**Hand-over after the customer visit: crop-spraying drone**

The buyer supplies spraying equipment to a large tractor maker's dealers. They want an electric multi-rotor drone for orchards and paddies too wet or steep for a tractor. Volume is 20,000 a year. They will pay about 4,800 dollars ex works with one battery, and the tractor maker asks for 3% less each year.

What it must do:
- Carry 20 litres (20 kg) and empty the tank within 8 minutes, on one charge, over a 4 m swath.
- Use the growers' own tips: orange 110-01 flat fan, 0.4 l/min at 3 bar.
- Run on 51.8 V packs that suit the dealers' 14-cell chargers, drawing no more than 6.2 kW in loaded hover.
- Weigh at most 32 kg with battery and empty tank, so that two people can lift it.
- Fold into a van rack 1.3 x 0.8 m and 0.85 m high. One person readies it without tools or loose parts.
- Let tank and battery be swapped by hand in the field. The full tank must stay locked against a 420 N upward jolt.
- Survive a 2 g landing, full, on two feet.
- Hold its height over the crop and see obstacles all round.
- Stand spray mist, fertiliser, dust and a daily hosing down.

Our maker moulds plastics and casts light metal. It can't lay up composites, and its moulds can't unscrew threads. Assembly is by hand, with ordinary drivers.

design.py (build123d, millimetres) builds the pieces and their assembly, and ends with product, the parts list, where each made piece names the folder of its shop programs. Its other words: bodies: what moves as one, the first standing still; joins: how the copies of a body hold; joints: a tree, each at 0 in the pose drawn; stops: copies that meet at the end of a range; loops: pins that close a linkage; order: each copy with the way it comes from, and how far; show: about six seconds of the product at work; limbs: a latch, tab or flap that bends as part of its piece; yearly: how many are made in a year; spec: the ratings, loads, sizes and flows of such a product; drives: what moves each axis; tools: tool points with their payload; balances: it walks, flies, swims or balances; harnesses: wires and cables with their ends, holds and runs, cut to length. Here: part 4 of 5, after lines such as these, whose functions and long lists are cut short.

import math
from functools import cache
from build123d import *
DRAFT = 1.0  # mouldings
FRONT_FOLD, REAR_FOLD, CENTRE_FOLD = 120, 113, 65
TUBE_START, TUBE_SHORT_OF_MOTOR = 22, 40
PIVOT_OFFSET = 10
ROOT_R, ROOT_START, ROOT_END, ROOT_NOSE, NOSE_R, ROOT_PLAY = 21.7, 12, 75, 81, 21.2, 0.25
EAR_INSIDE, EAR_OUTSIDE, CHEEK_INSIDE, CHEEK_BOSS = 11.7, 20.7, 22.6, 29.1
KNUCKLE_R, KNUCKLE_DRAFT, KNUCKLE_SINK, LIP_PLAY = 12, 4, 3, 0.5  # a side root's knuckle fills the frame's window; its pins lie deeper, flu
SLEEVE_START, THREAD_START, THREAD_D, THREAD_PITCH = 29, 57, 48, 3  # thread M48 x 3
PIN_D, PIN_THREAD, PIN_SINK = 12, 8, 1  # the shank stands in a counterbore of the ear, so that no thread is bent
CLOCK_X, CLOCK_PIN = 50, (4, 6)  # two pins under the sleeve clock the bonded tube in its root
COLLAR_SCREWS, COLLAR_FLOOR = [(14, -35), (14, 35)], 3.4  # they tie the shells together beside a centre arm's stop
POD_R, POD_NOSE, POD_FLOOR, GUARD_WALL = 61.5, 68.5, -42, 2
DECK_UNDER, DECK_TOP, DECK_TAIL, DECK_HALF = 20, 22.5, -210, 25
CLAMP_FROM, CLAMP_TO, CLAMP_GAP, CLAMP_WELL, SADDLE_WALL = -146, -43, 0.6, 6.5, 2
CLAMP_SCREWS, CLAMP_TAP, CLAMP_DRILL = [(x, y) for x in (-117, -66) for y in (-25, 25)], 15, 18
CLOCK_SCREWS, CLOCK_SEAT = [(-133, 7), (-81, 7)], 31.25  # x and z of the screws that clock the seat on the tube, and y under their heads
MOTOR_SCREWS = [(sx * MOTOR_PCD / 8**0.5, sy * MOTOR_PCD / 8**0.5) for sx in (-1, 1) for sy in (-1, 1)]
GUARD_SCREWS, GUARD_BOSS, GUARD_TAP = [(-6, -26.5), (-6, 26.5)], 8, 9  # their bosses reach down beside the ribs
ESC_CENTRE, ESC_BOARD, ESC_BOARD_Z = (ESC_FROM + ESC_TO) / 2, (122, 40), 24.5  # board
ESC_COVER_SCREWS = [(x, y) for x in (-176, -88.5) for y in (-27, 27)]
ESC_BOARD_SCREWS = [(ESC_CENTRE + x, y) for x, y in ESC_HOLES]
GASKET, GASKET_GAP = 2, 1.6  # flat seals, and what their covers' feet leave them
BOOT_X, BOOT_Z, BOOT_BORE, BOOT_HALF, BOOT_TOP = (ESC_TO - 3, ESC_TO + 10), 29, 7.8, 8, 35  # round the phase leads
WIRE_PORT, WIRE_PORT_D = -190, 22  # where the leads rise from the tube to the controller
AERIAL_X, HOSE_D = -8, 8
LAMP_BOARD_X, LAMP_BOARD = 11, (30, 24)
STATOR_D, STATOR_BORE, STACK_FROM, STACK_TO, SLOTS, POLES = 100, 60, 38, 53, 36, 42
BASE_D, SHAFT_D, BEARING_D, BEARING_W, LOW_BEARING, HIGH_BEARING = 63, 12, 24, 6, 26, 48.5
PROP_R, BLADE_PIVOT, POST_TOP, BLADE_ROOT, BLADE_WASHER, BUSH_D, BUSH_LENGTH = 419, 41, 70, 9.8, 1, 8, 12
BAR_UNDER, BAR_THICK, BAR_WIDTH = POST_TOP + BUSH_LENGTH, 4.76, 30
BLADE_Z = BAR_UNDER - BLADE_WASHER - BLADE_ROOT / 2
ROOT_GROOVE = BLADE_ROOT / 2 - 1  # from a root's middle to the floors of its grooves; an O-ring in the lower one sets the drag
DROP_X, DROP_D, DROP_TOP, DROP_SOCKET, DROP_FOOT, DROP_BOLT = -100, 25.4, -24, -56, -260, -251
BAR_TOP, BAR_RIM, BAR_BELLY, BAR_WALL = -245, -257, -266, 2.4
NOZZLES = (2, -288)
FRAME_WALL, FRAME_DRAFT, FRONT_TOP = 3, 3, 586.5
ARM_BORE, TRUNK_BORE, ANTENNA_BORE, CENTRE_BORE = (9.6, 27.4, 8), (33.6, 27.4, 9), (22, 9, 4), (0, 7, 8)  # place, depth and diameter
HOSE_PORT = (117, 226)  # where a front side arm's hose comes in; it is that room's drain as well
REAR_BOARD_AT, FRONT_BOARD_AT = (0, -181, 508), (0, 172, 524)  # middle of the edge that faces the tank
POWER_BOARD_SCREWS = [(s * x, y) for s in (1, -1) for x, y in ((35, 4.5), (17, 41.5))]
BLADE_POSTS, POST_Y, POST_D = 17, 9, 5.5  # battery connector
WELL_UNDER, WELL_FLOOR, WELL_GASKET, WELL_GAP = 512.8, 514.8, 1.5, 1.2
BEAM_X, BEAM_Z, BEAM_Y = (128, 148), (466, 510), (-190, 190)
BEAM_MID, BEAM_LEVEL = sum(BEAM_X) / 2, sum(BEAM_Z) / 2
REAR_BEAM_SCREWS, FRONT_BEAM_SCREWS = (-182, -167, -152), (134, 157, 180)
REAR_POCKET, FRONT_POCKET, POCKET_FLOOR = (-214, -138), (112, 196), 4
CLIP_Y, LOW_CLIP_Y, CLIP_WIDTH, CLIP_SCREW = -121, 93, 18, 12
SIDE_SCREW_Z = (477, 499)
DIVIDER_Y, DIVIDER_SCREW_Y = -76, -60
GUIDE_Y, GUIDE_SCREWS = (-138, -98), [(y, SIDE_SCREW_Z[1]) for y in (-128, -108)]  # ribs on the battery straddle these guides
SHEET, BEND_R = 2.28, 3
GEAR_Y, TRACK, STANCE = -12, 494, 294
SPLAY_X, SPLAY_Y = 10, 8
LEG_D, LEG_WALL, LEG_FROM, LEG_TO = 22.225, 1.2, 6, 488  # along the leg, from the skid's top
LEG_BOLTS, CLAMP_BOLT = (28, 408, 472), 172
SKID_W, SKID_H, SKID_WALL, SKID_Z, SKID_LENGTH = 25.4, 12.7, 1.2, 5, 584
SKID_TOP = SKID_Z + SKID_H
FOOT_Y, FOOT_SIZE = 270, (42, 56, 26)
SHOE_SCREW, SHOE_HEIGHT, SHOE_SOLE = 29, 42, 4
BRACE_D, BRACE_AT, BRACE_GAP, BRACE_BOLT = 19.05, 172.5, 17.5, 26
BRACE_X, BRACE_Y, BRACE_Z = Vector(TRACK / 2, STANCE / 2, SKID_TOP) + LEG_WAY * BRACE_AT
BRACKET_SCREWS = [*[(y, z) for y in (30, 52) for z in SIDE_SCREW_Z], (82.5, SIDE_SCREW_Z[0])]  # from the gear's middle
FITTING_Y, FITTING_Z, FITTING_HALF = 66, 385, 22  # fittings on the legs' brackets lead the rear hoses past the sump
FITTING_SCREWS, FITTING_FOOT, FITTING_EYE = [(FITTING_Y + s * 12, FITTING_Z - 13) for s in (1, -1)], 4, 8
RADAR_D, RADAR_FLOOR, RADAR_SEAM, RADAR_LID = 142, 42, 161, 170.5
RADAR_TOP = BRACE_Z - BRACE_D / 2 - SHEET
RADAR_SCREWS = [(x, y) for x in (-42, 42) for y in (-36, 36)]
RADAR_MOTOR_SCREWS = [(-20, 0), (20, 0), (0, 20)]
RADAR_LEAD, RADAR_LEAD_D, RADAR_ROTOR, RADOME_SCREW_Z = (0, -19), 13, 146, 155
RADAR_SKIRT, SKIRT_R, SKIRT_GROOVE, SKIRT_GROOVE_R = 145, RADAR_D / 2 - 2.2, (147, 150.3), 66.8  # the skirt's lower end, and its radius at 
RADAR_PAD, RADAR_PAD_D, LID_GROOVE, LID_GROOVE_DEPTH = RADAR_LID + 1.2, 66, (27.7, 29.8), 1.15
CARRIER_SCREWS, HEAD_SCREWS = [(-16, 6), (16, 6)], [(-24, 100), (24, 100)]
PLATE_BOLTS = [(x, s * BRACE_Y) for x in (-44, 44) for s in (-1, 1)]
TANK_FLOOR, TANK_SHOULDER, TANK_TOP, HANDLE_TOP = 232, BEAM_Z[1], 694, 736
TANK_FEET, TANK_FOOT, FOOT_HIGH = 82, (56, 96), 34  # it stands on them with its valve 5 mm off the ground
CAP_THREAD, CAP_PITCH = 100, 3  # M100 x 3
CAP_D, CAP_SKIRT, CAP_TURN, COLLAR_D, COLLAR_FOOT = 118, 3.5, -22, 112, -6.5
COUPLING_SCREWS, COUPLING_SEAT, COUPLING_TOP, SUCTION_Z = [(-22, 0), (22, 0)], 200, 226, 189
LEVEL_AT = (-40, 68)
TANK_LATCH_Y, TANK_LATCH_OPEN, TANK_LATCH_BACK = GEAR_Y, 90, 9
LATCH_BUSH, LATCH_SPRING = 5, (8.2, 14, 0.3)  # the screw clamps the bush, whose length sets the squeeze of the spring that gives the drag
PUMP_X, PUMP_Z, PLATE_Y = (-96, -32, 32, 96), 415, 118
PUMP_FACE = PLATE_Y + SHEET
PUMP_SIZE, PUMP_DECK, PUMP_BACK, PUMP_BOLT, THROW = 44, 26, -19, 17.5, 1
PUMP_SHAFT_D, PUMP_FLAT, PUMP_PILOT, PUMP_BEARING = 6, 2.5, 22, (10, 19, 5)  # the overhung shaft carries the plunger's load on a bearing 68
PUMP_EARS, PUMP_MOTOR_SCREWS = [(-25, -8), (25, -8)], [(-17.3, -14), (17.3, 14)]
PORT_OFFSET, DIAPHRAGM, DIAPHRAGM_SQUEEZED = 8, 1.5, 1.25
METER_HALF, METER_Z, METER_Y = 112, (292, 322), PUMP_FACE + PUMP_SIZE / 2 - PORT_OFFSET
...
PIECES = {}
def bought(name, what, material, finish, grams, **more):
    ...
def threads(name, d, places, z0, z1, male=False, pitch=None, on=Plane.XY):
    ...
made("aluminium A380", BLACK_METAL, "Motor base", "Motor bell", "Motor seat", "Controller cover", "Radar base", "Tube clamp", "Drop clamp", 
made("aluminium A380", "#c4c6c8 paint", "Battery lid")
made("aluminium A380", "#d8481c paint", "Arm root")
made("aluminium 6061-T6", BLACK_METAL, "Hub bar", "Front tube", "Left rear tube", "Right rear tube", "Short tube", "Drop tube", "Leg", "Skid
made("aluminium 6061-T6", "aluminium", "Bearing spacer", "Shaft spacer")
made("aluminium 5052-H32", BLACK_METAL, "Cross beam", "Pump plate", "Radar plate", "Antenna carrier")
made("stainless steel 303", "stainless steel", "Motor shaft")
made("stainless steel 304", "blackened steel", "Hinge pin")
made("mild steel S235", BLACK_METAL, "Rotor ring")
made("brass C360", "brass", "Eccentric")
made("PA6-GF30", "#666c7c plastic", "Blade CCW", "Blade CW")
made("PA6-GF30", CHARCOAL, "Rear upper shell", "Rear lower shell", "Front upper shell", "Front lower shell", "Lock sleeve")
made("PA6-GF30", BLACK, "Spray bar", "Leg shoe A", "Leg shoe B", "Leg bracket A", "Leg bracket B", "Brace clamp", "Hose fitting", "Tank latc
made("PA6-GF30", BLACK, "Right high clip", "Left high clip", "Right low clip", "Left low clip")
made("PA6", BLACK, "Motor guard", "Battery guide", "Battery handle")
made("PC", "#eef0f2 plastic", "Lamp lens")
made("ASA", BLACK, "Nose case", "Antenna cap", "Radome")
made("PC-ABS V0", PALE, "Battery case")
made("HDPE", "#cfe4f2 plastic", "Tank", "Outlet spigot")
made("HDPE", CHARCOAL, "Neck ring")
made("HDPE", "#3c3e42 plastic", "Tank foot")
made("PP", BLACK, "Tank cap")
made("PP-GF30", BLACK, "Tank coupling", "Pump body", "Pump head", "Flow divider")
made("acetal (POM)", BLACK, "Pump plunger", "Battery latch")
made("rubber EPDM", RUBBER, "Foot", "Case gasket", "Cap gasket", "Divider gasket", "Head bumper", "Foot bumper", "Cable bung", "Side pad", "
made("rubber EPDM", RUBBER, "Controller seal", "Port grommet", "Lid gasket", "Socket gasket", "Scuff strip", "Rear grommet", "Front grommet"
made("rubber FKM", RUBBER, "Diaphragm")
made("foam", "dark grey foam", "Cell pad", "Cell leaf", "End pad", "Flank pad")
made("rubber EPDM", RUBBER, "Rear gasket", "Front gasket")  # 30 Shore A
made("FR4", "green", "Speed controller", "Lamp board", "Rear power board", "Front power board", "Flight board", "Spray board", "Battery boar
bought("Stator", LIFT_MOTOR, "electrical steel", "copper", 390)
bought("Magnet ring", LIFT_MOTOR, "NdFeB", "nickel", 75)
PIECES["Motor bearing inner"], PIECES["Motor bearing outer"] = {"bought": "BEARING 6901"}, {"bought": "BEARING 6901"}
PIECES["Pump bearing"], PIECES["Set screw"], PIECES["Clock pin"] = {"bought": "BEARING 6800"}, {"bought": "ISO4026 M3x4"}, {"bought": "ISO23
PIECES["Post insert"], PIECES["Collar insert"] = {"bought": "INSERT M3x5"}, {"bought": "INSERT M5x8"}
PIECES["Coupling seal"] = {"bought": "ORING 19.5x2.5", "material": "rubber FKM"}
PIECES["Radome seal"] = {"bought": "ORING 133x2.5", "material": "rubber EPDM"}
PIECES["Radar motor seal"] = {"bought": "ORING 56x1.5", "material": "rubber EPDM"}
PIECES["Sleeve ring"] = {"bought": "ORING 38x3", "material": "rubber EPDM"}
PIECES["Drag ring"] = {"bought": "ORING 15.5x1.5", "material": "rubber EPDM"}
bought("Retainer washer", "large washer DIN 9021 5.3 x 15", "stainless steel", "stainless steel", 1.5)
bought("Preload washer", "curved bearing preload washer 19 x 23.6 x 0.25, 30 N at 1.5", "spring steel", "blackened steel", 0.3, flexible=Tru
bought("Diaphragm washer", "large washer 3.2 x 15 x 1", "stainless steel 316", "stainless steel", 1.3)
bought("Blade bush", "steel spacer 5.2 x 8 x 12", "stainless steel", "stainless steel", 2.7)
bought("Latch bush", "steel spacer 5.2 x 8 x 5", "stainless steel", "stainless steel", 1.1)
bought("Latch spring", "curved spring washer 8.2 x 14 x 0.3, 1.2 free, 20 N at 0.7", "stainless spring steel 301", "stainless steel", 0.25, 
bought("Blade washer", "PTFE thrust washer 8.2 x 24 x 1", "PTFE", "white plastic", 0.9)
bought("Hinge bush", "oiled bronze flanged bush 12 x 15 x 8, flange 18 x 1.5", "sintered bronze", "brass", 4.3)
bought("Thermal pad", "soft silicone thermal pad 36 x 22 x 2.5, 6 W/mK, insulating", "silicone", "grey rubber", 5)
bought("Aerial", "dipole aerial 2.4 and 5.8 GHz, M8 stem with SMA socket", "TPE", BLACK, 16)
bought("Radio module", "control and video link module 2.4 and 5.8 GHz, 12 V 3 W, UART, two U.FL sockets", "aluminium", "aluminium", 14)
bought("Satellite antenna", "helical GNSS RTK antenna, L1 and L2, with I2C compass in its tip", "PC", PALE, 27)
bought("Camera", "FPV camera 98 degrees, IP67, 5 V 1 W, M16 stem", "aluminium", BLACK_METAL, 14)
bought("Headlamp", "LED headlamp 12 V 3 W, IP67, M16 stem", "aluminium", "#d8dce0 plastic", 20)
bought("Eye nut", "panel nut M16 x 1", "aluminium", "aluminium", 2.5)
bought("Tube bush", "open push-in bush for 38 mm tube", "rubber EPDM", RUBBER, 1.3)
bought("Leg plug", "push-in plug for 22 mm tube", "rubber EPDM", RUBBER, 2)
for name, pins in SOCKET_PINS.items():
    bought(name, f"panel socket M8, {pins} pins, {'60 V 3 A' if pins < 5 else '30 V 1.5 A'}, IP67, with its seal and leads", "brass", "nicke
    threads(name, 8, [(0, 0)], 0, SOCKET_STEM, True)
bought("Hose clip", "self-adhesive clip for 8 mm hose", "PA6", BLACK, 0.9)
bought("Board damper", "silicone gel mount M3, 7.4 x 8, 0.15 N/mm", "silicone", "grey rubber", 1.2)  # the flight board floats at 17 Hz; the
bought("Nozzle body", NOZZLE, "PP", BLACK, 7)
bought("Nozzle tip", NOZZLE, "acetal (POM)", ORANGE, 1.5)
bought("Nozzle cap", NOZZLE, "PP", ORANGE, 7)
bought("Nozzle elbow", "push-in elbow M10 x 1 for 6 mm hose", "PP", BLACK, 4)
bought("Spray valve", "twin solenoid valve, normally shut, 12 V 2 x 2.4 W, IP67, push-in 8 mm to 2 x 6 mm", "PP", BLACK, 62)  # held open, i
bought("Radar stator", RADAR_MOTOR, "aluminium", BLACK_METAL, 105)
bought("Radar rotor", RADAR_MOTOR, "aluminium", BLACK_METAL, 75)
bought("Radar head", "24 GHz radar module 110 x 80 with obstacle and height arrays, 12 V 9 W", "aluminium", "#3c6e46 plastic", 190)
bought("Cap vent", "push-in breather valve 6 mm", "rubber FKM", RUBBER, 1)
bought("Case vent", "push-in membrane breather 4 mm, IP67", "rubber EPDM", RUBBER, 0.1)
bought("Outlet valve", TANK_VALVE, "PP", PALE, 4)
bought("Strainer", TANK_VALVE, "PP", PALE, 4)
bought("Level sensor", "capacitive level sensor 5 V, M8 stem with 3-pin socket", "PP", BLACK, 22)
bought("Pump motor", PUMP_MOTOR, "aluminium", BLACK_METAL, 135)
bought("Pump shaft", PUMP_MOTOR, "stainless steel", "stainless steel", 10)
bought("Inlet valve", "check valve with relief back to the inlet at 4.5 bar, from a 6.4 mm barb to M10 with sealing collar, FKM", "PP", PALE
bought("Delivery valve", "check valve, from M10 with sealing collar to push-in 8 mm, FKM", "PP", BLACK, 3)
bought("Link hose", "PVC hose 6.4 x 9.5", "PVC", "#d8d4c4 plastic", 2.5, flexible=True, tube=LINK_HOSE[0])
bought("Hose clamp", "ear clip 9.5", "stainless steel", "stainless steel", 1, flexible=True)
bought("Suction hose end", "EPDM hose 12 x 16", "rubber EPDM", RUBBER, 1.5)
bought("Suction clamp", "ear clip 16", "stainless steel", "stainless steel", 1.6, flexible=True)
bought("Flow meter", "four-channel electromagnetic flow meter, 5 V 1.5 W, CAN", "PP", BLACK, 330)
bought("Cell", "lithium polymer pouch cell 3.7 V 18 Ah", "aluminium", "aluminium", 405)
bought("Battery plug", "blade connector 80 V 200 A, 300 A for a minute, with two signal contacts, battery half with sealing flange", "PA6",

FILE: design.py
bought("Battery socket", "blade connector 80 V 200 A, 300 A for a minute, with two signal contacts, aircraft half", "PA6", BLACK, 28)
bought("Keypad", "membrane keypad, one button and four LEDs", "PET", BLACK, 2)

CENTRE = [(0, 0)]
threads("Lock sleeve", THREAD_D, CENTRE, THREAD_START, SLEEVE_THREAD_END, False, THREAD_PITCH)
for name, sink in (("Arm root", KNUCKLE_SINK), ("Centre root", 0)):
    threads(name, THREAD_D, CENTRE, THREAD_START, ROOT_END, True, THREAD_PITCH, ALONG_X)
    for s in (1, -1):
        threads(name, PIN_THREAD, [(0, -PIVOT_OFFSET)], s * (EAR_OUTSIDE - sink - PIN_SINK), s * (EAR_INSIDE - sink))
threads("Hinge pin", PIN_THREAD, CENTRE, PIN_RUN_OUT, PIN_TIP, True)
threads("Neck ring", CAP_THREAD, CENTRE, CAP_FROM - 1, NECK_RING, True, CAP_PITCH)
threads("Tank cap", CAP_THREAD, CENTRE, CAP_FROM, NECK_RING + 0.2, False, CAP_PITCH)
threads("Outlet spigot", OUTLET_THREAD, CENTRE, SPIGOT_END, OUTLET_THREAD_END, False, OUTLET_PITCH)
threads("Outlet valve", OUTLET_THREAD, CENTRE, SPIGOT_END, OUTLET_THREAD_END - 2.4, True, OUTLET_PITCH)
for valve in ("Inlet valve", "Delivery valve"):
    threads(valve, PORT_THREAD, CENTRE, PORT_TOP, VALVE_FOOT, True)
threads("Board damper", 3, CENTRE, 0, -DAMPER_STUD, True)
threads("Board damper", 3, CENTRE, SPACER, SPACER - DAMPER_TAP)
threads("Aerial", 8, CENTRE, 0, 9, True)
threads("Level sensor", 8, CENTRE, RADAR_TOP + SHEET, RADAR_TOP + SHEET - 9, True)
threads("Camera", 16, CENTRE, 0, -14, True, 1)
threads("Headlamp", 16, CENTRE, 0, -14, True, 1)
threads("Eye nut", 16, CENTRE, 0, EYE_NUT, False, 1)
threads("Nozzle body", 10, CENTRE, -3, 4, True, 1)
threads("Nozzle elbow", 10, CENTRE, 0, 4.4, False, 1)
threads("Spray valve", 4, [(0, DROP_BOLT - BAR_TOP)], VALVE_Y - BAR_SOCKET, 3, on=FRONT_VIEW)
threads("Radar stator", 3, RADAR_MOTOR_SCREWS, RADAR_LID - CASE_WALL, RADAR_LID - CASE_WALL - 7)
threads("Radar rotor", 3, CARRIER_SCREWS, RADAR_ROTOR, RADAR_ROTOR + 7)
threads("Radar head", 3, HEAD_SCREWS, -CARRIER_BACK - SHEET, -CARRIER_BACK - SHEET - 7, on=FRONT_VIEW)
threads("Flow meter", 3, DIVIDER_SCREWS, METER_Z[0], METER_Z[0] + 8)

# ---------------------------------------------------------------- copies, joints and order of assembly

AT, ROOTS, TUBES, SLEEVES, BODIES, JOINS, JOINTS, STOPS, LOOPS, DRIVES = {}, {}, {}, {}, {"frame": []}, [], [], [], [], []
FASTENERS = {"ISO4762": "Cap screw", "ISO7380": "Button screw", "ISO10642": "Countersunk screw", "TAPPING": "Tapping screw", "ISO10511": "Lock nut", "ISO4035": "Thin nut"}
BRIGHT = ("ISO7380 M3x10", "ISO7380 M4x10", "ISO7380 M4x16", "ISO10642 M5x25")
HERE, FLIP, TO_X, TO_Y = Pos(), Rot(180, 0, 0), Rot(0, 90, 0), Rot(-90, 0, 0)
UP, DOWN = (0, 0, 1), (0, 0, -1)


def put(name, place=HERE, body="frame", **joins):
    """A new copy; joins name the copies that it is glued, pressed or soldered to."""
    AT.setdefault(name, []).append(place)
    copy = f"{name}-{len(AT[name])}"
    BODIES.setdefault(body, []).append(copy)
    JOINS.extend([copy, other, how] for how, other in joins.items())
    return copy


def step(copies, side=None, travel=40, frame=HERE, **more):
    listed = {"put": [copies] if isinstance(copies, str) else list(copies), **more}
    return {**listed, "from": way(frame, *side), "travel": travel} if side else listed

def group(name, steps, side, travel, frame=HERE, **more):
    return [{"group": name, "steps": steps}, step("@" + name, side, travel, frame, **more)]


# Screws, hinge pins and thin nuts in metal threads go in with medium thread locker, which is listed as no join
def fasten(size, places, body="frame", well=12):
    """Screws or nuts that all go in the same way, against their own z."""
    kind, thread = size.split()
    name = f"{FASTENERS[kind]} {thread}"
    PIECES[name] = {"bought": size, "material": "stainless steel", "finish": "stainless steel" if size in BRIGHT else "blackened steel"}
    return step([put(name, place, body) for place in places], UP, 12 if size in NUTS else float(thread.split("x")[1]) + well, places[0])


def cross_bolts(size, middles, half, body="frame"):
    """Bolts along z through work that reaches so far to each side, and their nuts."""
    return [fasten(size, [at * Pos(0, 0, half) for at in middles], body),
            fasten("ISO10511 " + size.split()[1].split("x")[0], [at * FLIP * Pos(0, 0, half) for at in middles], body)]


def above(frame, places, z):
    return [frame * Pos(*at, z) for at in places]


def below(frame, places, z):
    return [frame * Pos(*at, z) * FLIP for at in places]


def joint(name, kind, on, moves, frame, **more):
    JOINTS.append({"name": name, "type": kind, "on": on, "moves": moves, "at": spot(frame, 0, 0, 0), "axis": way(frame, *UP), **more})


def stop(name, at, *between):
    STOPS.append({"joint": name, "at": at, "between": between})


HUBS = [75, -15, 39, 85, 11, 23]
LAG = [(-10, 10), (0, 0), (-7, 7), (0, 0), (-2, 3), (-8, 9)]
ROTOR = [pod * Rot(0, 0, hub - a[1]) for pod, hub, a in zip(POD, HUBS, ARMS)]
BLADE_FOLD, BLADE_TRAIL, BLADE_LEAD, UNLOCKED = 90, 109, 142, 3600  # a blade swings back to the bell and forward to the hub bar


def motor_steps(k):
    pod, hub, arm, rotor = POD[k], ROTOR[k], f"arm {k + 1}", f"rotor {k + 1}"
    base, bell = put("Motor base", pod, arm), put("Motor bell", hub, rotor)
    stator, shaft, yoke = put("Stator", pod, arm, glue=base), put("Motor shaft", hub, rotor, press=bell), put("Rotor ring", hub, rotor, glue=bell)
    magnets = put("Magnet ring", hub, rotor, glue=yoke)
    high, low = ([put("Motor bearing outer", pod * Pos(0, 0, z), arm, **bond), put("Motor bearing inner", pod * Pos(0, 0, z), rotor)] for z, bond in ((HIGH_BEARING, {"glue": base}), (LOW_BEARING, {})))
    joint(rotor, "hinge", arm, rotor, pod * Pos(0, 0, STACK_FROM))
    DRIVES.append({"joint": rotor, "by": [stator, magnets], "rated": 3.4, "peak": 6, "speed": 3300 * 6})
    spacers = [put("Bearing spacer", pod, arm), put("Shaft spacer", pod, rotor)]
    preload = put("Preload washer", pod * Pos(0, 0, LOW_BEARING + BEARING_W), arm)
    return [step(base), step(high, DOWN, 40, pod), step(spacers, DOWN, 40, pod), step(preload, DOWN, 20, pod), step(low, DOWN, 20, pod), step(stator, UP, 40, pod),
            *group(f"bell {k + 1}", [step(bell), step(shaft, UP, 60, pod), step(yoke, DOWN, 35, pod), step(magnets, DOWN, 35, pod)], UP, 50, pod),
            step(put("Retainer washer", pod * Pos(0, 0, LOW_BEARING) * FLIP, rotor), DOWN, 10, pod), fasten("ISO7380 M5x10", below(pod, CENTRE, LOW_BEARING - 1.2), rotor)]


def propeller_steps(k):
    hub, rotor = ROTOR[k], f"rotor {k + 1}"
    pivots = [hub * Rot(0, 0, turn) * Pos(BLADE_PIVOT, 0, 0) for turn in (0, 180)]
    lower, upper = ([put("Blade washer", at * Pos(0, 0, z), rotor) for at in pivots] for z in (POST_TOP, BAR_UNDER - BLADE_WASHER))
    rings, blades = [], []
    for at, lag, washer, letter in zip(pivots, LAG[k], lower, "ab"):
        name = f"blade {k + 1}{letter}"
        rings.append(put("Drag ring", at * Pos(0, 0, (POST_TOP + BLADE_WASHER + BLADE_Z - ROOT_GROOVE) / 2), name))
        blades.append(put("Blade CCW" if SPIN[k] > 0 else "Blade CW", at * Pos(0, 0, BLADE_Z) * Rot(0, 0, lag), name))
        joint(name, "hinge", rotor, name, at * Pos(0, 0, BLADE_Z), range=sorted((-SPIN[k] * BLADE_TRAIL - lag, SPIN[k] * BLADE_LEAD - lag)), holds_by=[washer, rings[-1]])
    stack = ([put("Blade bush", at, rotor) for at in pivots], lower, rings, blades, upper, put("Hub bar", hub * Pos(0, 0, BAR_UNDER), rotor))
    return [*(step(copies, UP, 45, hub) for copies in stack), fasten("ISO10642 M5x25", [at * Pos(0, 0, BAR_UNDER + BAR_THICK) for at in pivots], rotor)]


LAMP = Plane((LAMP_BOARD_X, 0, POD_FLOOR + GUARD_WALL + LAMP_BOARD[1] / 2), x_dir=(0, 1, 0), z_dir=(1, 0, 0)).location


def guard_steps(k):
    pod, arm = POD[k], f"arm {k + 1}"
    guard = put("Motor guard", pod, arm)
    steps = [step(guard), step(put("Lamp lens", pod, arm, glue=guard), DOWN, 40, pod), step(put("Lamp board", pod * LAMP, arm, glue=guard), UP, 70, pod)]
    if k in AERIAL_ARMS:
        foot = pod * Pos(AERIAL_X, 0, POD_FLOOR)
        steps += [step(put("Aerial", foot, arm), DOWN, 15, pod), fasten("ISO4035 M8", above(foot, CENTRE, GUARD_WALL), arm)]
    return [*group(f"guard {k + 1}", steps, DOWN, 70, pod), fasten("ISO4762 M4x10", below(pod, GUARD_SCREWS, GUARD_WELL), arm)]


VALVE = {k: POD[k] * Pos(DROP_X, 0, BAR_TOP) * Rot(0, 0, ARMS[k][2]) * Pos(0, VALVE_Y, 0) for k in SPRAY_ARMS}
ELBOWS = {k: [POD[k] * Pos(x, 0, BAR_TOP) * Rot(0, 0, turn * cos(ARMS[k][2])) for x, turn in zip(NOZZLES, (156, 8))] for k in SPRAY_ARMS}


def spray_bar_steps(k):
    pod, arm = POD[k], f"arm {k + 1}"
    steps = [step(put("Spray bar", pod, arm))]
    for at in ELBOWS[k]:
        steps += [step([put(name, at, arm) for name in ("Nozzle body", "Nozzle tip", "Nozzle cap")], DOWN, 30, pod), step(put("Nozzle elbow", at, arm), UP, 15, pod)]
    return [*group(f"spray bar {k + 1}", steps, DOWN, 45, pod), step(put("Spray valve", VALVE[k], arm), (0, 1, 0), 20, VALVE[k]),
            fasten("ISO7380 M4x40", [VALVE[k] * Pos(0, -VALVE_Y - BAR_SOCKET, DROP_BOLT - BAR_TOP) * TO_Y * FLIP], arm)]


def clamp_steps(k):
    pod, arm = POD[k], f"arm {k + 1}"
    clamp = put("Tube clamp" if k in CENTRE_ARMS else "Drop clamp", pod, arm, clamp=TUBES[k])
    steps = [*(fasten("ISO7380 M4x16", [pod * Pos(x, s * CLOCK_SEAT, z) * Rot(-90 * s, 0, 0) for x, z in CLOCK_SCREWS], arm) for s in (1, -1)),
             step(clamp, DOWN, 30, pod), fasten("ISO4762 M4x20", below(pod, CLAMP_SCREWS, -CLAMP_WELL), arm)]
    return steps if k in CENTRE_ARMS else [*steps, step(put("Drop tube", pod * Pos(DROP_X, 0, 0), arm, glue=clamp), DOWN, 40, pod)]


def pin_steps(end, side, arms):
    return [step(put("Hinge pin", at * Pos(0, 0, PIN_SEAT), f"arm {k + 1}"), UP, 25, at) for k, at in pivots(end, side) if k in arms]


def sleeve_steps(k):
    hinge, arm, lock = JOINT[k], f"arm {k + 1}", f"lock {k + 1}"
    locking = [put("Sleeve ring", hinge * TO_X * Pos(0, 0, ROOT_NOSE + 1.5), arm), put("Lock sleeve", hinge * TO_X, lock)]
    SLEEVES[k] = locking[1]
    joint(lock, "screw", arm, lock, hinge * TO_X * Pos(0, 0, THREAD_START), pitch=THREAD_PITCH, range=[0, UNLOCKED], comes_out=True, holds_by=locking)
    return [step(copy, (1, 0, 0), ARMS[k][3] - TUBE_SHORT_OF_MOTOR, hinge) for copy in locking]


ARM_TUBES, HUNG_BY_SLEEVE = ("Short tube", "Front tube", "Left rear tube", "Short tube", "Right rear tube", "Front tube"), 3


def arm_steps(k):
    """Each arm is pinned to the open frame at once; the rear centre one, whose pivots are in the other shell, hangs by its sleeve."""
    hinge, arm = JOINT[k], f"arm {k + 1}"
    root = ROOTS[k] = put("Centre root" if k in CENTRE_ARMS else "Arm root", hinge, arm)
    tube = TUBES[k] = put(ARM_TUBES[k], TUBE[k], arm, glue=root)
    pins = [TUBE[k] * clock_frame(k) * turn * Pos(0, 0, ROOT_R - 0.2 - CLOCK_PIN[1]) for turn in (HERE, FLIP)]
    steps = [step(tube), step(put("Cable bung", TUBE[k] * TO_X * Pos(0, 0, BUNG_AT[k]), arm, press=tube), (-1, 0, 0), BUNG_AT[k], hinge), step(root, (-1, 0, 0), 70, hinge),
             *(step(put("Clock pin", at, arm, press=root), UP, 10, at) for at in pins),
             step(put("Tube bush", POD[k] * Pos(-TUBE_SHORT_OF_MOTOR, 0) * TO_X, arm, press=tube), (1, 0, 0), 10, hinge)]
    return [*group(arm, steps, (1, 0, 0), 90, hinge), *(s for shell in CARRYING_SHELLS for s in pin_steps(*shell, [k])), *(sleeve_steps(k) if k == HUNG_BY_SLEEVE else [])]


def pod_steps(k):
    pod, arm = POD[k], f"arm {k + 1}"
    seat = put("Motor seat", pod, arm, clamp=TUBES[k])
    soft = [put("Thermal pad", pod * Pos(THERMAL_PAD_X, 0, DECK_TOP), arm, glue=seat), put("Controller seal", pod, arm), put("Port grommet", pod * Pos(WIRE_PORT, 0), arm, press=seat)]
    drive = [*motor_steps(k), step(seat, DOWN, 20, pod), fasten("ISO4762 M4x10", below(pod, MOTOR_SCREWS, DECK_UNDER), arm), step(soft, UP, 20, pod)]
    return [
        *(sleeve_steps(k) if k != HUNG_BY_SLEEVE else []), *group(f"motor {k + 1}", drive, UP, 30, pod), *clamp_steps(k),
        step(put("Speed controller", pod * Pos(ESC_CENTRE, 0, ESC_BOARD_Z), arm), UP, 20, pod), fasten("ISO7380 M3x8", above(pod, ESC_BOARD_SCREWS, ESC_BOARD_Z + BOARD), arm),
        step(put("Controller cover", pod, arm), UP, 25, pod), fasten("ISO7380 M3x10", above(pod, ESC_COVER_SCREWS, COVER_EAR), arm),
        *(spray_bar_steps(k) if k in SPRAY_ARMS else []), *guard_steps(k)]


def shell_steps(end, side):
    """A shell with its bushes and inserts."""
    shell, centre = put(f"{end.title()} {'upper' if side > 0 else 'lower'} shell"), ARM[FRAMES[end][2]]
    steps = [step(shell), *(step(put("Hinge bush", at * Pos(0, 0, CHEEK_INSIDE), press=shell), DOWN, 12, at) for _, at in pivots(end, side))]
    if side > 0:
        steps.append(step([put("Collar insert", at, press=shell) for at in below(centre, COLLAR_SCREWS, 0)], DOWN, 12))
    if (end, side) == ("front", 1):
        seats = above(HERE, (RTK_AT, left(RTK_AT)), RTK_Z)
        steps += [step([put("Satellite antenna", at * Pos(0, 0, -0.8), glue=shell) for at in seats], UP, 20), step([put("Antenna cap", at, glue=shell) for at in seats], UP, 80)]
    return steps


def beam_face(s, x, y, z, outward=1):
    """On a side of the right (1) or left (-1) beam, y up."""
    return Plane((s * x, y, z), x_dir=(0, s * outward, 0), z_dir=(s * outward, 0, 0)).location


def on_beams(along):
    return [(s * BEAM_MID, y) for s in (1, -1) for y in along]


GROMMETS = {}
HOSE_CLIPS = [beam_face(s, CASE_HALF + 0.6 + FRAME_WALL, HOSE_PORT[1], CASE_RECESS + FRAME_WALL) * Rot(-0.6, 0, 0) * Pos(0, -42) for s in (1, -1)]  # inside the haunches


def grommet_steps(end, side):
    shell, names = f"{end.title()} {'upper' if side > 0 else 'lower'} shell-1", (end.title(), end.title(), "Centre")
    GROMMETS[end] = [put(f"{name} grommet", at, glue=shell) for name, at in zip(names, grommet_places(end))]
    return [step(GROMMETS[end], (0, 0, -side), 50)]


def frame_steps():
    beams = [put("Right beam"), put("Left beam")]
    steps = [step(beams), step(put("Cross beam"), UP, 60), step([put("Back pad", Pos(x, DIVIDER_Y + SHEET, BEAM_LEVEL) * TO_Y, glue="Cross beam-1") for x in (-75, 75)], (0, 1, 0), 10)]
    for s, beam in zip((1, -1), beams):
        steps += [step(put("Battery guide", beam_face(s, BEAM_X[0], sum(GUIDE_Y) / 2, BEAM_LEVEL, -1)), (-s, 0, 0), 20),
                  fasten("ISO7380 M4x8", [*(beam_face(s, BEAM_X[0] - SHEET, DIVIDER_SCREW_Y, z, -1) for z in SIDE_SCREW_Z), *(beam_face(s, BEAM_X[0] - 3, *at, -1) for at in GUIDE_SCREWS)]),
                  step([put("Side pad", beam_face(s, BEAM_X[0], y, BEAM_LEVEL, -1), glue=beam) for y in (-20, 55)], (-s, 0, 0), 10)]
    rear_board = put("Rear power board", BOARD_PLACE["rear"])
    blades = put("Battery socket", Pos(0, REAR_BOARD_AT[1] - POST_Y), solder=rear_board)
    gasket = put("Socket gasket", Pos(0, REAR_BOARD_AT[1] - POST_Y, WELL_UNDER - (WELL_GASKET + WELL_GAP) / 2))
    rear = [*shell_steps("rear", 1), *group("rear board", [step(rear_board), step(blades, UP, 10), step(gasket, UP, 20)], DOWN, 90),
            fasten("TAPPING 2.9x9.5", above(BOARD_PLACE["rear"], POWER_BOARD_SCREWS, BOARD)), *grommet_steps("rear", 1)]
    front = [*shell_steps("front", -1), step(put("Front power board", BOARD_PLACE["front"]), UP, 50), fasten("TAPPING 2.9x6.5", above(BOARD_PLACE["front"], POWER_BOARD_SCREWS, BOARD)),
             *grommet_steps("front", -1), *(step(put("Hose clip", at, glue="Front lower shell-1"), (0, 1, 0), 100, at) for at in HOSE_CLIPS)]
    return [*steps, *group("rear frame", rear, UP, 80), fasten("ISO7380 M5x10", above(HERE, on_beams(REAR_BEAM_SCREWS), BEAM_Z[1] + POCKET_FLOOR)),
            *group("front frame", front, (0, 1, 0), 100), fasten("ISO4762 M5x10", below(HERE, on_beams(FRONT_BEAM_SCREWS[2:]), PLATE_TOP))]


def closing_steps(end, side):
    centre, sides, screws = FRAMES[end][2:]
    shell = shell_steps(end, side)
    steps = group(f"{end} cover", [*shell, step(put(f"{end.title()} gasket", glue=shell[0]["put"][0]), (0, 0, -side), 50)], (0, 0, side), 90)
    for size in sorted({screw[4] for screw in screws}):
        steps.append(fasten(f"TAPPING {size}x16", [Pos(x, y, z + 3.5 * entry) * (HERE if entry > 0 else FLIP) for x, y, z, entry, d in screws if d == size], well=70))
    return [*steps, fasten("ISO7380 M5x10", below(ARM[centre], COLLAR_SCREWS, -COLLAR_FLOOR), well=34), *pin_steps(end, side, (*sides, centre))]


EAR_GRIP = (SHEET + 3) / 2  # half of a plate and the moulded ear on it
PUMPS = [Pos(x, PUMP_FACE, PUMP_Z) * TO_Y for x in PUMP_X]
PUMP_HEADS = [pump * HEAD.location * Pos(0, 0, DIAPHRAGM_SQUEEZED) for pump in PUMPS]


def pump_steps(n):
    pump, top, crank, ram = PUMPS[n], PUMP_HEADS[n], f"pump {n + 1}", f"plunger {n + 1}"
    motor, shaft, eccentric = put("Pump motor", pump), put("Pump shaft", pump, crank), put("Eccentric", pump * Pos(THROW, 0), crank)
    plunger, diaphragm, head = put("Pump plunger", pump, ram), put("Diaphragm", pump * HEAD.location), put("Pump head", top)
    middle = pump * Pos(0, 0, PUMP_SIZE / 2)
    joint(crank, "hinge", "frame", crank, pump * Pos(0, 0, PUMP_SIZE))
    joint(ram, "slide", "frame", ram, middle * TO_Y, range=[-THROW, THROW])
    LOOPS.append({"between": [ram, crank], "type": "slot", "at": spot(middle, THROW, 0, 0), "axis": way(pump, *UP), "along": way(pump, 1, 0, 0)})
    DRIVES.append({"joint": crank, "by": [motor, shaft], "rated": 0.08, "peak": 0.25, "speed": 3000 * 6})
    washer = put("Diaphragm washer", top, ram)
    drive = [step([motor, shaft]), step(eccentric, DOWN, 20, pump), step(put("Set screw", pump * Pos(PUMP_FLAT + SET_SCREW_LENGTH, 0, SET_SCREW_Z) * TO_X, crank), (1, 0, 0), 8, pump),
             step(put("Pump bearing", pump * Pos(THROW, 0, ECCENTRIC[0][1]), crank, glue=eccentric), DOWN, 10, pump)]
    return [*group(crank, [
        step(put("Pump body", pump)), step(plunger, UP, 55, top), step(diaphragm, UP, 10, top), step(washer, UP, 10, top),
        fasten("TAPPING 2.9x9.5", above(top, CENTRE, 1), ram), *group(f"pump drive {n + 1}", drive, UP, 35, pump),
        fasten("TAPPING 2.2x9.5", above(pump, PUMP_MOTOR_SCREWS, PUMP_SIZE + 2)), step(head, UP, 15, top), fasten("TAPPING 2.2x13", above(top, HEAD_BOLTS, HEAD_FLANGE)),
        step([put(name, top * Pos(*at)) for name, at in zip(("Inlet valve", "Delivery valve"), PORTS)], UP, 15, top)], UP, 20, pump),
        *cross_bolts("ISO7380 M3x10", below(pump, PUMP_EARS, EAR_GRIP - SHEET), EAR_GRIP)]


METER = Pos(0, METER_Y, 0)


def cuff_steps(tip, on):
    cuff = put("Suction hose end", tip, press=on)
    return [step(cuff, UP, 20, tip), step(put("Suction clamp", tip * Pos(0, 0, -CUFF_LENGTH / 2) * Rot(0, 0, 90), clamp=cuff), UP, 20, tip)]


def pump_set_steps():
    body = put("Flow meter", METER)
    hoses = [put("Link hose", METER * Pos(x, 0, METER_Z[1]), press=body) for x in PUMP_X]
    clamps = [[put("Hose clamp", METER * Pos(x, 0, METER_Z[1] + z) * Rot(0, 0, 90), clamp=hose) for x, hose in zip(PUMP_X, hoses)] for z in (6, LINK_HOSE[2] - 6)]
    meter = [step(body), step(put("Divider gasket", METER * Pos(0, 0, DIVIDER_FACE - 0.1)), DOWN, 10), step(put("Flow divider", METER * Pos(0, 0, DIVIDER_FACE)), DOWN, 10),
             fasten("ISO4762 M3x10", below(METER, DIVIDER_SCREWS, DIVIDER_FACE - 3.5)), step(hoses, UP, 20), *(step(row, UP, 50) for row in clamps)]
    half = METER_Y - PUMP_FACE + SHEET / 2
    plate = [step(put("Pump plate")), *(s for n in range(len(PUMPS)) for s in pump_steps(n)), *group("meter", meter, DOWN, 20),
             *cross_bolts("ISO7380 M4x40", [Pos(x, PLATE_Y + half, sum(METER_Z) / 2) * TO_Y * FLIP for x in METER_SCREWS], half),
             *cuff_steps(METER * Pos(0, 0, DIVIDER_FACE - DIVIDER_TAIL) * FLIP, "Flow divider-1"),
             step([put("Side pad", Pos(x, PLATE_Y, PUMP_Z - 14) * TO_Y * FLIP, glue="Pump plate-1") for x in (-60, 60)], (0, -1, 0), 10)]
    return [*group("pump set", plate, DOWN, 30), fasten("ISO4762 M5x12", below(HERE, on_beams(FRONT_BEAM_SCREWS[:2]), PLATE_TOP - SHEET))]


DECK = Pos(0, DECK_Y, SPRAY_Z)
CASE_SOCKETS = [Pos(x, CASE_PORT_Y, CASE_FLOOR) for x in CASE_PORTS]
SOCKETS = [put(f"{kind} socket", at) for kind, at in zip(("Pump", "Pump", "Level", "Meter", "Radar", "Pump", "Pump"), CASE_SOCKETS)]
FLIGHT_DECK = DECK * Pos(0, 0, SPACER)
EYE_PLACES = [Pos(x, EYE_FACE, EYE_Z) * Rot(-DRAFT, 0, 0) * TO_Y for x, _ in EYES]

def nose_steps():
    case, flight = put("Nose case"), put("Flight board", FLIGHT_DECK)
    steps = [step(case), step([put("Post insert", at, press=case) for at in above(DECK, DECK_SCREWS, -BOARD)], UP, 50),
             step(put("Case vent", Pos(*NOSE_VENT, CASE_FLOOR) * FLIP, press=case), DOWN, 10),
             step(SOCKETS, DOWN, 15), fasten("ISO4035 M8", [at * Pos(0, 0, CASE_WALL) for at in CASE_SOCKETS]),
             step([put(name, at) for name, at in zip(("Headlamp", "Camera", "Headlamp"), EYE_PLACES)], UP, 20, EYE_PLACES[0]),
             step([put("Eye nut", at * Pos(0, 0, -EYE_WALL) * FLIP) for at in EYE_PLACES], DOWN, 14, EYE_PLACES[0]),
             step(put("Spray board", DECK * FLIP), UP, 50), step([put("Board damper", at) for at in above(DECK, DECK_SCREWS, 0)], UP, 50),
             *group("flight board", [step(flight), step(put("Radio module", FLIGHT_DECK, solder=flight), UP, 10)], UP, 50), fasten("ISO7380 M3x5", above(FLIGHT_DECK, DECK_SCREWS, BOARD)),
             step(put("Case gasket", Pos(0, 0, CASE_TOP - 0.1 * CASE_GASKET)), UP, 10)]
    return [*group("nose", steps, DOWN, 60), fasten("TAPPING 3.5x13", below(HERE, CASE_SCREWS, CASE_SEAT - 3), well=62)]


def fittings_steps():
    steps = []
    for s, hand in ((1, "Right"), (-1, "Left")):
        steps += [step([put(f"{hand} {name} clip", Pos(0, y) * Rot(0, 0, 90 - 90 * s) * CLIP_FOOT) for name, y in (("high", CLIP_Y), ("low", LOW_CLIP_Y))], (s, 0, 0), 15),
                  fasten("ISO7380 M4x10", [beam_face(s, BEAM_X[1] + 4.2, y, z) for y in (CLIP_Y - CLIP_SCREW, LOW_CLIP_Y + CLIP_SCREW) for z in SIDE_SCREW_Z])]
    return [*steps, step(put("Battery latch", Pos(0, LATCH_Y, LATCH_Z)), UP, 20), fasten("TAPPING 2.9x9.5", above(HERE, [(x, LATCH_SCREW_Y) for x in (-6, 6)], LATCH_Z + LATCH_FOOT))]


def radar_steps():
    motor = [put("Radar stator", GEAR), put("Radar rotor", GEAR, "radar")]
    joint("radar", "hinge", "frame", "radar", GEAR * Pos(0, 0, RADAR_ROTOR + 8))
    DRIVES.append({"joint": "radar", "by": motor, "rated": 0.1, "peak": 0.3, "speed": 900 * 6})
    return [step(put("Radar base", GEAR)), step(put("Radar motor seal", GEAR * Pos(0, 0, RADAR_LID - CASE_WALL + LID_GROOVE_DEPTH / 2)), DOWN, 30),
            step(put("Radome seal", GEAR * Pos(0, 0, sum(SKIRT_GROOVE) / 2)), DOWN, 20), step(motor, DOWN, 30), fasten("ISO7380 M3x8", above(GEAR, RADAR_MOTOR_SCREWS, RADAR_PAD)),
            step(put("Antenna carrier", GEAR, "radar"), DOWN, 20), fasten("ISO7380 M3x8", below(GEAR, CARRIER_SCREWS, RADAR_ROTOR - SHEET), "radar"),
            step(put("Radar head", GEAR, "radar"), (0, 1, 0), 30), fasten("ISO7380 M3x8", [GEAR * Pos(x, CARRIER_BACK, z) * TO_Y * FLIP for x, z in HEAD_SCREWS], "radar"),
            step(put("Radome", GEAR), DOWN, 125), *(fasten("ISO7380 M3x6", above(GEAR * radome_screw(k).location, CENTRE, RADAR_D / 2 - 0.05)) for k in range(4))]


LEVEL_SENSOR = Pos(*LEVEL_AT)
HOSE_FITTINGS = [GEAR * Pos(s * (BEAM_X[1] + BRACKET_PLATE + FITTING_EYE), sy * FITTING_Y, FITTING_Z) * Rot(0, 0, 90 - 90 * s) for s, sy in CORNERS]


def gear_steps():
    steps, legs = [], [GEAR * leg_frame(*corner) for corner in CORNERS]
    for n, ((sx, sy), leg, hand) in enumerate(zip(CORNERS, legs, "AABB"), 1):
        tube = put("Leg", leg)
        bolts = lambda *heights: [leg * Pos(0, 0, z) * Rot(0, -90 * sx * sy, 0) for z in heights]
        steps += [step(put(f"Leg bracket {hand}", GEAR * Rot(0, 0, 90 - 90 * sx)), (sx, 0, 0), 20),
                  fasten("ISO7380 M4x10", [beam_face(sx, BEAM_X[1] + BRACKET_PLATE, GEAR_Y + sy * y, z) for y, z in BRACKET_SCREWS]),
                  *group(f"leg {n}", [step(tube), step(put("Leg plug", leg * Pos(0, 0, LEG_TO), press=tube), UP, 15, leg)], (0, -1, 0), 30, leg),
                  *cross_bolts("ISO4762 M5x40", bolts(*LEG_BOLTS[1:]), BRACKET_CHEEK - 0.1),
                  step(put("Brace clamp", leg), DOWN, 200, leg), step(put(f"Leg shoe {hand}", leg), DOWN, 45, leg),
                  *cross_bolts("ISO4762 M5x40", bolts(CLAMP_BOLT), SHOE_D / 2), *cross_bolts("ISO4762 M5x40", bolts(LEG_BOLTS[0]), SHOE_D / 2 + 0.19)]
    for at in HOSE_FITTINGS:
        half = (BRACKET_PLATE + FITTING_FOOT - 0.08) / 2
        middles = [at * Pos(half - FITTING_EYE - BRACKET_PLATE, y - FITTING_Y, z - FITTING_Z) * TO_X for y, z in FITTING_SCREWS]
        steps += [step(put("Hose fitting", at), DOWN, 40), *cross_bolts("ISO7380 M4x16", middles, half)]
    feet = [GEAR * Pos(sx * TRACK / 2, sy * FOOT_Y) * Rot(0, 0, 90 - 90 * sy) for sx, sy in CORNERS]
    shoe_holes = [(s * TRACK / 2, y) for s in (1, -1) for y in SKID_HOLES]
    plate = [step(put("Radar plate", GEAR * Pos(0, 0, RADAR_TOP))), step(put("Level sensor", LEVEL_SENSOR), UP, 15), fasten("ISO4035 M8", below(LEVEL_SENSOR, CENTRE, RADAR_TOP)),
             step(put("Tank coupling", OUTLET), UP, 15), *cross_bolts("ISO7380 M4x12", below(OUTLET, COUPLING_SCREWS, RADAR_TOP + EAR_GRIP), EAR_GRIP),
             *cuff_steps(OUTLET * Pos(0, SUCTION_TAIL, SUCTION_Z) * TO_Y, "Tank coupling-1"), *group("radar", radar_steps(), DOWN, 20), fasten("ISO4762 M4x10", above(GEAR, RADAR_SCREWS, RADAR_TOP + SHEET))]
    return [*steps, step([put("Skid", GEAR * Pos(s * TRACK / 2, 0)) for s in (1, -1)], DOWN, 20),
            fasten("ISO7380 M4x25", below(GEAR, shoe_holes, SKID_Z)), fasten("ISO10511 M4", above(GEAR, shoe_holes, SKID_TOP + SHOE_SOLE)),
            *(step(put("Foot", at), (0, 1, 0), 60, at) for at in feet), fasten("TAPPING 4.2x9.5", [at * Pos(0, 0, FOOT_WELL) for at in feet]),
            *(step(put("Brace", GEAR * Rot(0, 0, turn) * Pos(0, BRACE_Y, BRACE_Z)), (0, tan(SPLAY_Y), -1), 45, Rot(0, 0, turn)) for turn in (0, 180)),
            *(s for leg in legs for s in cross_bolts("ISO4762 M4x35", [leg * Pos(0, *BRACE_EYE) * TO_X], CLAMP_JAW)),
            *group("radar plate", plate, DOWN, 70), *cross_bolts("ISO4762 M4x30", above(GEAR, PLATE_BOLTS, BRACE_Z - SHEET / 2), (BRACE_D + SHEET) / 2)]


TANK_LATCHES = {"right tank latch": Pos(BEAM_MID, TANK_LATCH_Y, BEAM_Z[0]), "left tank latch": Pos(-BEAM_MID, TANK_LATCH_Y, BEAM_Z[0]) * Rot(0, 0, 180)}


def tank_latch_steps():
    """Each latch is offered up open, and turned shut."""
    steps = []
    for (name, at), beam in zip(TANK_LATCHES.items(), ("Right beam-1", "Left beam-1")):
        latch, bush = put("Tank latch", at, name), put("Latch bush", at)
        spring = put("Latch spring", at * Pos(0, 0, -LATCH_BUSH))
        joint(name, "hinge", "frame", name, at, range=[0, TANK_LATCH_OPEN], holds_by=[spring, latch])
        stop(name, 0, latch, beam)
        stop(name, TANK_LATCH_OPEN, latch, beam)
        steps += [step(latch, DOWN, 20, turn={"at": spot(at, 0, 0, 0), "axis": UP, "angle": TANK_LATCH_OPEN}), step(bush, DOWN, 20), step(spring, DOWN, 20),
                  step(put("Retainer washer", at * Pos(0, 0, -LATCH_BUSH) * FLIP), DOWN, 20), fasten("ISO4762 M5x12", below(at, CENTRE, -LATCH_BUSH - 1.2))]
    return steps


def tank_steps():
    tank, cap = put("Tank", NECK, "tank"), put("Tank cap", NECK * Rot(0, 0, CAP_TURN), "cap")
    spigot = put("Outlet spigot", OUTLET, "tank", weld=tank)
    # seated, it lies on the beams and the latches' tongues keep it down; a hand only lifts it out, once both are open
    joint("tank", "slide", "frame", "tank", OUTLET * Pos(0, 0, TANK_SHOULDER), range=[0, 330], comes_out=True, after=dict.fromkeys(TANK_LATCHES, TANK_LATCH_OPEN), holds_by="hand")
    joint("cap", "screw", "tank", "cap", NECK, pitch=CAP_PITCH, range=[0, 1260], comes_out=True)
    stop("tank", 0, tank, "Right beam-1")
    feet = [put("Tank foot", OUTLET * Pos(s * TANK_FEET, 0, TANK_FLOOR), "tank", weld=tank) for s in (1, -1)]
    outlet = [step([spigot, *feet], DOWN, 10), step(put("Coupling seal", OUTLET * Pos(0, 0, sum(SEAL_GROOVE) / 2), "tank"), DOWN, 20),
              step([put(name, OUTLET, "tank") for name in ("Outlet valve", "Strainer")], DOWN, 85)]
    lid = [step(cap), step(put("Cap gasket", NECK * Pos(0, 0, CAP_ROOF - CAP_GASKET[2]), "cap", press=cap), DOWN, 20, NECK),
           step(put("Cap vent", NECK * Pos(0, 0, CAP_TOP), "cap", press=cap), UP, 10, NECK)]
    return group("tank", [step(tank), step(put("Neck ring", NECK, "tank", weld=tank), UP, 10, NECK), *outlet, *group("cap", lid, UP, 20, NECK)], UP, 420)


def corner_places(x, y, z, lean):
    """On the four bevelled corners of the battery, y up."""
    return [Plane((sx * x, PACK_Y + sy * y, PACK_SEAM), x_dir=(-sy, sx, 0), z_dir=(sx, sy, 0)).location * Rot(lean, 0, 0) * Pos(0, z - PACK_SEAM) for sx, sy in CORNERS]


def upright(x, y, z, facing):
    """On a side of the battery, y up."""
    return PACK * Plane((x, y, z), x_dir=(-facing[1], facing[0], 0), z_dir=(*facing, 0)).location


def stack_steps(board):
    level, wide = CELL_FOOT + CELL[2] / 2, CELL[1]
    cells = [put("Cell", PACK * Pos(x, 0), "battery", solder=board) for x in CELL_X]
    steps = [step(cells[0])]
    for x, last, cell in zip(CELL_X, cells, cells[1:]):
        leaf = put("Cell leaf", upright(x + (CELL_PITCH - CELL_LEAF[1]) / 2, 0, level, (1, 0)), "battery", glue=last)
        JOINS.append([cell, leaf, "glue"])
        steps += [step(leaf, (1, 0, 0), 10), step(cell, (1, 0, 0), 10)]
    for s, cell in ((-1, cells[0]), (1, cells[-1])):
        steps += [step(put("End pad", upright(s * (STACK_END - FOAM_GIVE), 0, level, (s, 0)), "battery", glue=cell), (s, 0, 0), 10),
                  step(put("Flank pad", upright(0, s * (wide / 2 - FOAM_GIVE), level, (0, s)), "battery", glue=cells[CELLS // 2]), (0, s, 0), 10)]
    return group("cells", steps, UP, 210)


def battery_steps():
    case, lid, board = put("Battery case", PACK, "battery"), put("Battery lid", PACK, "battery"), put("Battery board", PACK * Pos(0, 0, BMS_Z), "battery")
    pad = put("Cell pad", PACK * Pos(0, 0, PACK_FLOOR + PACK_WALL), "battery", glue=case)
    # a hand only lifts it out: seated, it lies on its guides and the latch's hook keeps it down
    joint("battery", "slide", "frame", "battery", PACK * Pos(0, 0, BEAM_LEVEL), range=[0, 240], comes_out=True, after={"latch": LATCH_OPEN}, holds_by="hand")
    stop("battery", 0, case, "Battery guide-1")
    feet = [(s * HANDLE_FOOT, HANDLE_Y) for s in (1, -1)]
    head = [step(lid), step(put("Thermal pad", PACK * Pos(sum(SWITCH_X) / 2, 0, SWITCH_TOP + PAD_SQUEEZED) * FLIP, "battery", glue=lid), DOWN, 20),
            step(put("Battery handle", PACK * Pos(0, HANDLE_Y, PACK_TOP), "battery"), UP, 10), fasten("ISO7380 M4x12", above(PACK, feet, PACK_TOP + HANDLE_STRAP), "battery"),
            fasten("ISO10511 M4", below(PACK, feet, PACK_TOP - 2.6), "battery"), step(put("Keypad", PACK * Pos(0, KEYPAD_Y, PACK_TOP), "battery", glue=lid), UP, 10)]
    bumpers = [*(("Head bumper", at, lid) for at in corner_places(HEAD_HALF - HEAD_CORNER / 2, HEAD_DEPTH - HEAD_CORNER / 2, PACK_SEAM + 12, -1.5)),
               *(("Scuff strip", upright(sx * 79, sy * PACK_DEPTH, PACK_SEAM, (0, sy)) * Rot(0.6, 0, 0) * Pos(0, PACK_FLOOR + 4 - PACK_SEAM), case) for sx, sy in CORNERS),
               *(("Foot bumper", at, case) for at in corner_places(PACK_HALF - 6.5, PACK_DEPTH - 6.5, PACK_FLOOR + 14, 0.6))]
    vents = [upright(s * PACK_VENT_X, -PACK_DEPTH, PACK_SEAM, (0, -1)) * Rot(0.6, 0, 0) * Pos(0, PACK_VENT_Z - PACK_SEAM) for s in (1, -1)]
    return group("battery", [
        step(case), *(step(put("Case vent", at, "battery", press=case), UP, 10, at) for at in vents), step(pad, UP, 210), *stack_steps(board),
        *group("battery board", [step(board), step(put("Battery plug", PACK * Pos(0, PLUG_Y), "battery", solder=board), DOWN, 10)], UP, 25),
        fasten("TAPPING 2.9x6.5", above(PACK, BMS_SCREWS, BMS_Z + BOARD), "battery"), fasten("ISO10642 M3x12", below(PACK, PLUG_BOLTS, PACK_SEAM - PACK_FLANGE), "battery"),
        fasten("ISO10511 M3", above(PACK, PLUG_BOLTS, BMS_Z + BOARD), "battery"),
        step(put("Lid gasket", PACK * Pos(0, 0, LID_FOOT - (GASKET + GASKET_GAP) / 2), "battery"), UP, 20), *group("battery lid", head, UP, 20),
        fasten("ISO7380 M3x8", below(PACK, PACK_SCREWS, PACK_SEAM - PACK_FLANGE), "battery"),
        *(step(put(name, at, "battery", glue=on), UP, 10, at) for name, at, on in bumpers)], UP, 420)


LATCH_OPEN = 7
ORDER = [*frame_steps(), *(s for k in range(len(ARMS)) for s in arm_steps(k)),
         *closing_steps("rear", -1), *closing_steps("front", 1), *gear_steps(), *fittings_steps(),
         *(s for k in range(len(ARMS)) for s in pod_steps(k)), *nose_steps(), *pump_set_steps(),
         *(s for k in range(len(ARMS)) for s in propeller_steps(k)), *tank_steps(), *tank_latch_steps(), *battery_steps()]

STOWED_HEADING = [180, 180, 172, 180, 188, 180]  # where the folded blades point, from the arm's own direction


def stowing(k):
    """What is set before an arm folds: its sleeve, its propeller and its blades."""
    turn = (STOWED_HEADING[k] - 90 - HUBS[k] + ARMS[k][1] + 180) % 360 - 180
    return {f"lock {k + 1}": UNLOCKED, f"rotor {k + 1}": turn, f"blade {k + 1}a": BLADE_FOLD - LAG[k][0], f"blade {k + 1}b": -BLADE_FOLD - LAG[k][1]}


def jaw(name, clip):
    """The free jaw of an arm's clip."""
    (x, z), place = HIGH_CLIP if "high" in clip else LOW_CLIP, AT[clip.removesuffix("-1")][0]
    up = math.copysign(1, z)
    root = (x - JAW_ROOT[0], 0, z + up * JAW_ROOT[1])
    low, high = sorted((root[2], z + up * 30))
    return {"name": name, "of": clip, "box": [[root[0] - 2.5, -20, low], [x + 22, 20, high]], "at": spot(place, *root), "axis": way(place, 0, -up, 0), "range": [0, JAW_OPEN]}


# what each arm lies against when it is folded
RESTS = [(ROOTS[0], "Front lower shell-1"), ("Front tube-1", "Left high clip-1"), ("Left rear tube-1", "Left low clip-1"),
         (ROOTS[3], "Rear lower shell-1"), ("Right rear tube-1", "Right low clip-1"), ("Front tube-2", "Right high clip-1")]
JAWS = {k: jaw(f"jaw {k + 1}", RESTS[k][1]) for k in SPRAY_ARMS}
for k, rest in enumerate(RESTS):
    fold, shell = f"fold {k + 1}", "Rear upper shell-1" if 2 <= k <= 4 else "Front upper shell-1"
    behind = {1: 2, 5: 4}.get(k)  # a front side arm follows the rear one
    first = {**stowing(behind), f"fold {behind + 1}": REAR_FOLD} if behind else {}
    if k in JAWS:
        first[JAWS[k]["name"]] = JAW_OPEN  # the tube itself pushes the jaw aside, and it springs shut behind it
    joint(fold, "hinge", "frame", f"arm {k + 1}", JOINT[k] * Pos(0, -PIVOT_OFFSET) * FLIP, range=[0, ARMS[k][6]], after={**first, **stowing(k)}, holds_by=[SLEEVES[k], shell])
    stop(fold, 0, ROOTS[k], shell)
    stop(fold, ARMS[k][6], *rest)


# ---------------------------------------------------------------- wiring and hoses
# Rails: VBAT 51.8 V from the battery's fuses (6 x 50 A) and switches: 120 A in loaded hover, and the flight board keeps it under 160 A (8.3 kW).
# Boards that need 12, 5 or 3.3 V make their own. The battery reports its cells on the CAN bus, and its button switches everything on and off.
# Lift motors: one speed controller each, 20 A (47 A for seconds), behind 50 A, the front three also behind 2 x 80 A in the trunks;
# it is fed and commanded (CAN) through its arm's harness, and switches the arm's lamp and its two spray solenoids, 12 V.
# Pumps (own drivers, 0.5 A, fused), flow meter and level sensor (5 V), radar (12 V, a converter each for head and motor): spray board, behind 4 A.
# Camera, headlamps, radio with its aerials, RTK antennas with their compasses: flight board, behind 1 A.

HARNESSES = []
REAR_BOARD, FRONT_BOARD, FLIGHT, SPRAY = "Rear power board-1", "Front power board-1", "Flight board-1", "Spray board-1"
OUTWARD, INWARD, FORWARD, BACKWARD = (1, 0, 0), (-1, 0, 0), (0, 1, 0), (0, -1, 0)
BUS = (("CAN_H", "yellow", 0.05), ("CAN_L", "green", 0.05))
COILS = (("VALVE_A", "white", 0.2), ("VALVE_B", "blue", 0.2))
BUNG_X = [x + BUNG_LENGTH / 2 for x in BUNG_AT]
HOSE_SIDE, HOSE_TIES = 24, (185, 420)  # a rear hose lies on the side of its arm that faces away from the clip


def socket(board, ref, **more):
    return {"board": board, "ref": ref, **more}


def tail(on, frame, at, out, by="lead", **more):
    return {"on": on, "by": by, "at": spot(frame, *at), "out": way(frame, *out), **more}


def hold(frame, at, along, **how):
    return {"at": spot(frame, *at), "along": way(frame, *along), **how}


def wires(size, cores, a="a", b="b"):
    return [[net, f"{a}.{pin}", f"{b}.{pin}", f"{size} silicone {colour}", amps] for pin, (net, colour, amps) in enumerate(cores, 1)]


def cable(kind, d, cores=(), a="a", b="b"):
    listed = {"cores": [[net, str(pin), str(pin), colour, amps] for pin, (net, colour, amps) in enumerate(cores, 1)]} if cores else {}
    return [{"kind": kind, "d": d, "from": a, "to": b, **listed}]


def lead(name, after, a, via, b, laid=None, **content):
    """A harness of one run; via lists its free lengths, points and holds."""
    HARNESSES.append({"name": name, "after": after, "ends": {"a": a, "b": b}, "runs": [{"via": ["a", *via, "b"], **(laid or {})}], **content})


def feed(rail, amps, back="GND"):
    return (rail, "red", amps), (back, "black", amps)


def floor_window(s, aside=0):
    return (s * (FLOOR_WINDOWS[1] + aside), 158, 516)


def through_grommet(end, s, bore, **more):
    """Out of a dry room, to the right (1), the left (-1) or the centre arm (0)."""
    n = (1, -1, 0).index(s)
    return hold(grommet_places(end)[n], bore[:2], (0, 0, -s or 1), by=GROMMETS[end][n], **more)


def arm_wiring(k):
    pod, n, s, rear = POD[k], k + 1, 1 if k > 3 else -1, 2 <= k <= 4
    board, controller, under = REAR_BOARD if rear else FRONT_BOARD, f"Speed controller-{n}", way(pod, *DOWN)
    power, bus = ("J3", "J8") if k in CENTRE_ARMS else ("J1", "J6") if s > 0 else ("J2", "J7")
    ends = {"power": socket(board, power), "bus": socket(board, bus), "supply": socket(controller, "J1", out=under), "command": socket(controller, "J2", out=under)}
    holds = {"bung": hold(TUBE[k], (BUNG_X[k], 0, 0), OUTWARD, by=f"Cable bung-{n}"), "fork": hold(pod, (WIRE_PORT - 70, 0, -3), OUTWARD),
             "wall": through_grommet("rear" if rear else "front", *((0, CENTRE_BORE) if k in CENTRE_ARMS else (s, ARM_BORE)))}
    cables, past_knuckle = [], spot(JOINT[k], 0, 10, 2 * cos(ARMS[k][2]) * (not rear))
    if k in CENTRE_ARMS:
        runs = [["power", 28 if rear else 45, "wall"], {"via": ["wall", 157 if rear else 146, "bung"], "cover": "braid"}, {"via": ["bus", 50 if rear else 65, "wall"], "cover": "twisted"}]
    elif rear:
        runs = [["power", 19, "wall"], {"via": ["wall", 232, (s * BEAM_MID, -176, 452), past_knuckle, "bung"], "cover": "braid"}, {"via": ["bus", 70, "wall"], "cover": "twisted"}]
    else:
        ends |= {"radio": tail("Radio module-1", FLIGHT_DECK, (s * 13, RADIO_Y - 10, BOARD + RADIO_HIGH), UP, "U.FL", exit=(s, 0, 0), keyed="label"),
                 "aerial": tail(f"Aerial-{1 + (s > 0)}", pod, (AERIAL_X, 0, POD_FLOOR + 9), UP, "SMA")}
        runs = [["power", 19, "wall"], {"via": ["wall", 233, (s * 148, 150, 548), past_knuckle, spot(JOINT[k], 24, 6, 0), "bung"], "cover": "braid"}, {"via": ["bus", 70, "wall"], "cover": "twisted"},
                ["radio", 130, floor_window(s, -8), "wall"], ["fork", 262, spot(pod, -TUBE_SHORT_OF_MOTOR, 9, 0), "aerial"]]
        cables = cable("coax", 1.13, a="radio", b="aerial")
    runs += [{"via": ["bung", ARMS[k][3] - BUNG_AT[k] - 265, "fork"], "cover": "ties"}, ["fork", 88, "supply"], {"via": ["fork", 84, "command"], "cover": "twisted"}]
    HARNESSES.append({"name": f"Arm {n}", "after": f"@arm {n}", "ends": ends, "holds": holds, "runs": runs, "cables": cables,
                      "wires": wires("AWG12", feed(f"ARM{power[1]}>VBAT", 20)[::-1], "power", "supply") + wires("AWG26", BUS, "bus", "command")})
    # the sleeve is lined with adhesive, which fills it; the port's grommet is filled with sealant round the soldered leads
    boot = {"boot": hold(pod, (sum(BOOT_X) / 2, 0, BOOT_Z), INWARD, by=f"Controller seal-{n}")}
    lead(f"Phases {n}", controller, tail(f"Stator-{n}", pod, (-44, 0, 27.4), INWARD, row=way(pod, *FORWARD), pitch=4.5), [31, "boot", 15],
         socket(controller, "J3", out=way(pod, *OUTWARD)), {"cover": "shrink"}, holds=boot, wires=wires("AWG14", [(phase, "black", 22) for phase in "UVW"]))
    lead(f"Lamp {n}", f"@motor {n}", socket(controller, "J4", out=under), [270, spot(pod, WIRE_PORT + 30, -8, -2), spot(pod, -TUBE_SHORT_OF_MOTOR, -9, 0)],
         socket(f"Lamp board-{n}", "J1", out=way(pod, *INWARD)), {"cover": "twisted"}, wires=wires("AWG26", (("+12V", "red", 0.46), ("LAMP", "black", 0.06), *COILS)))
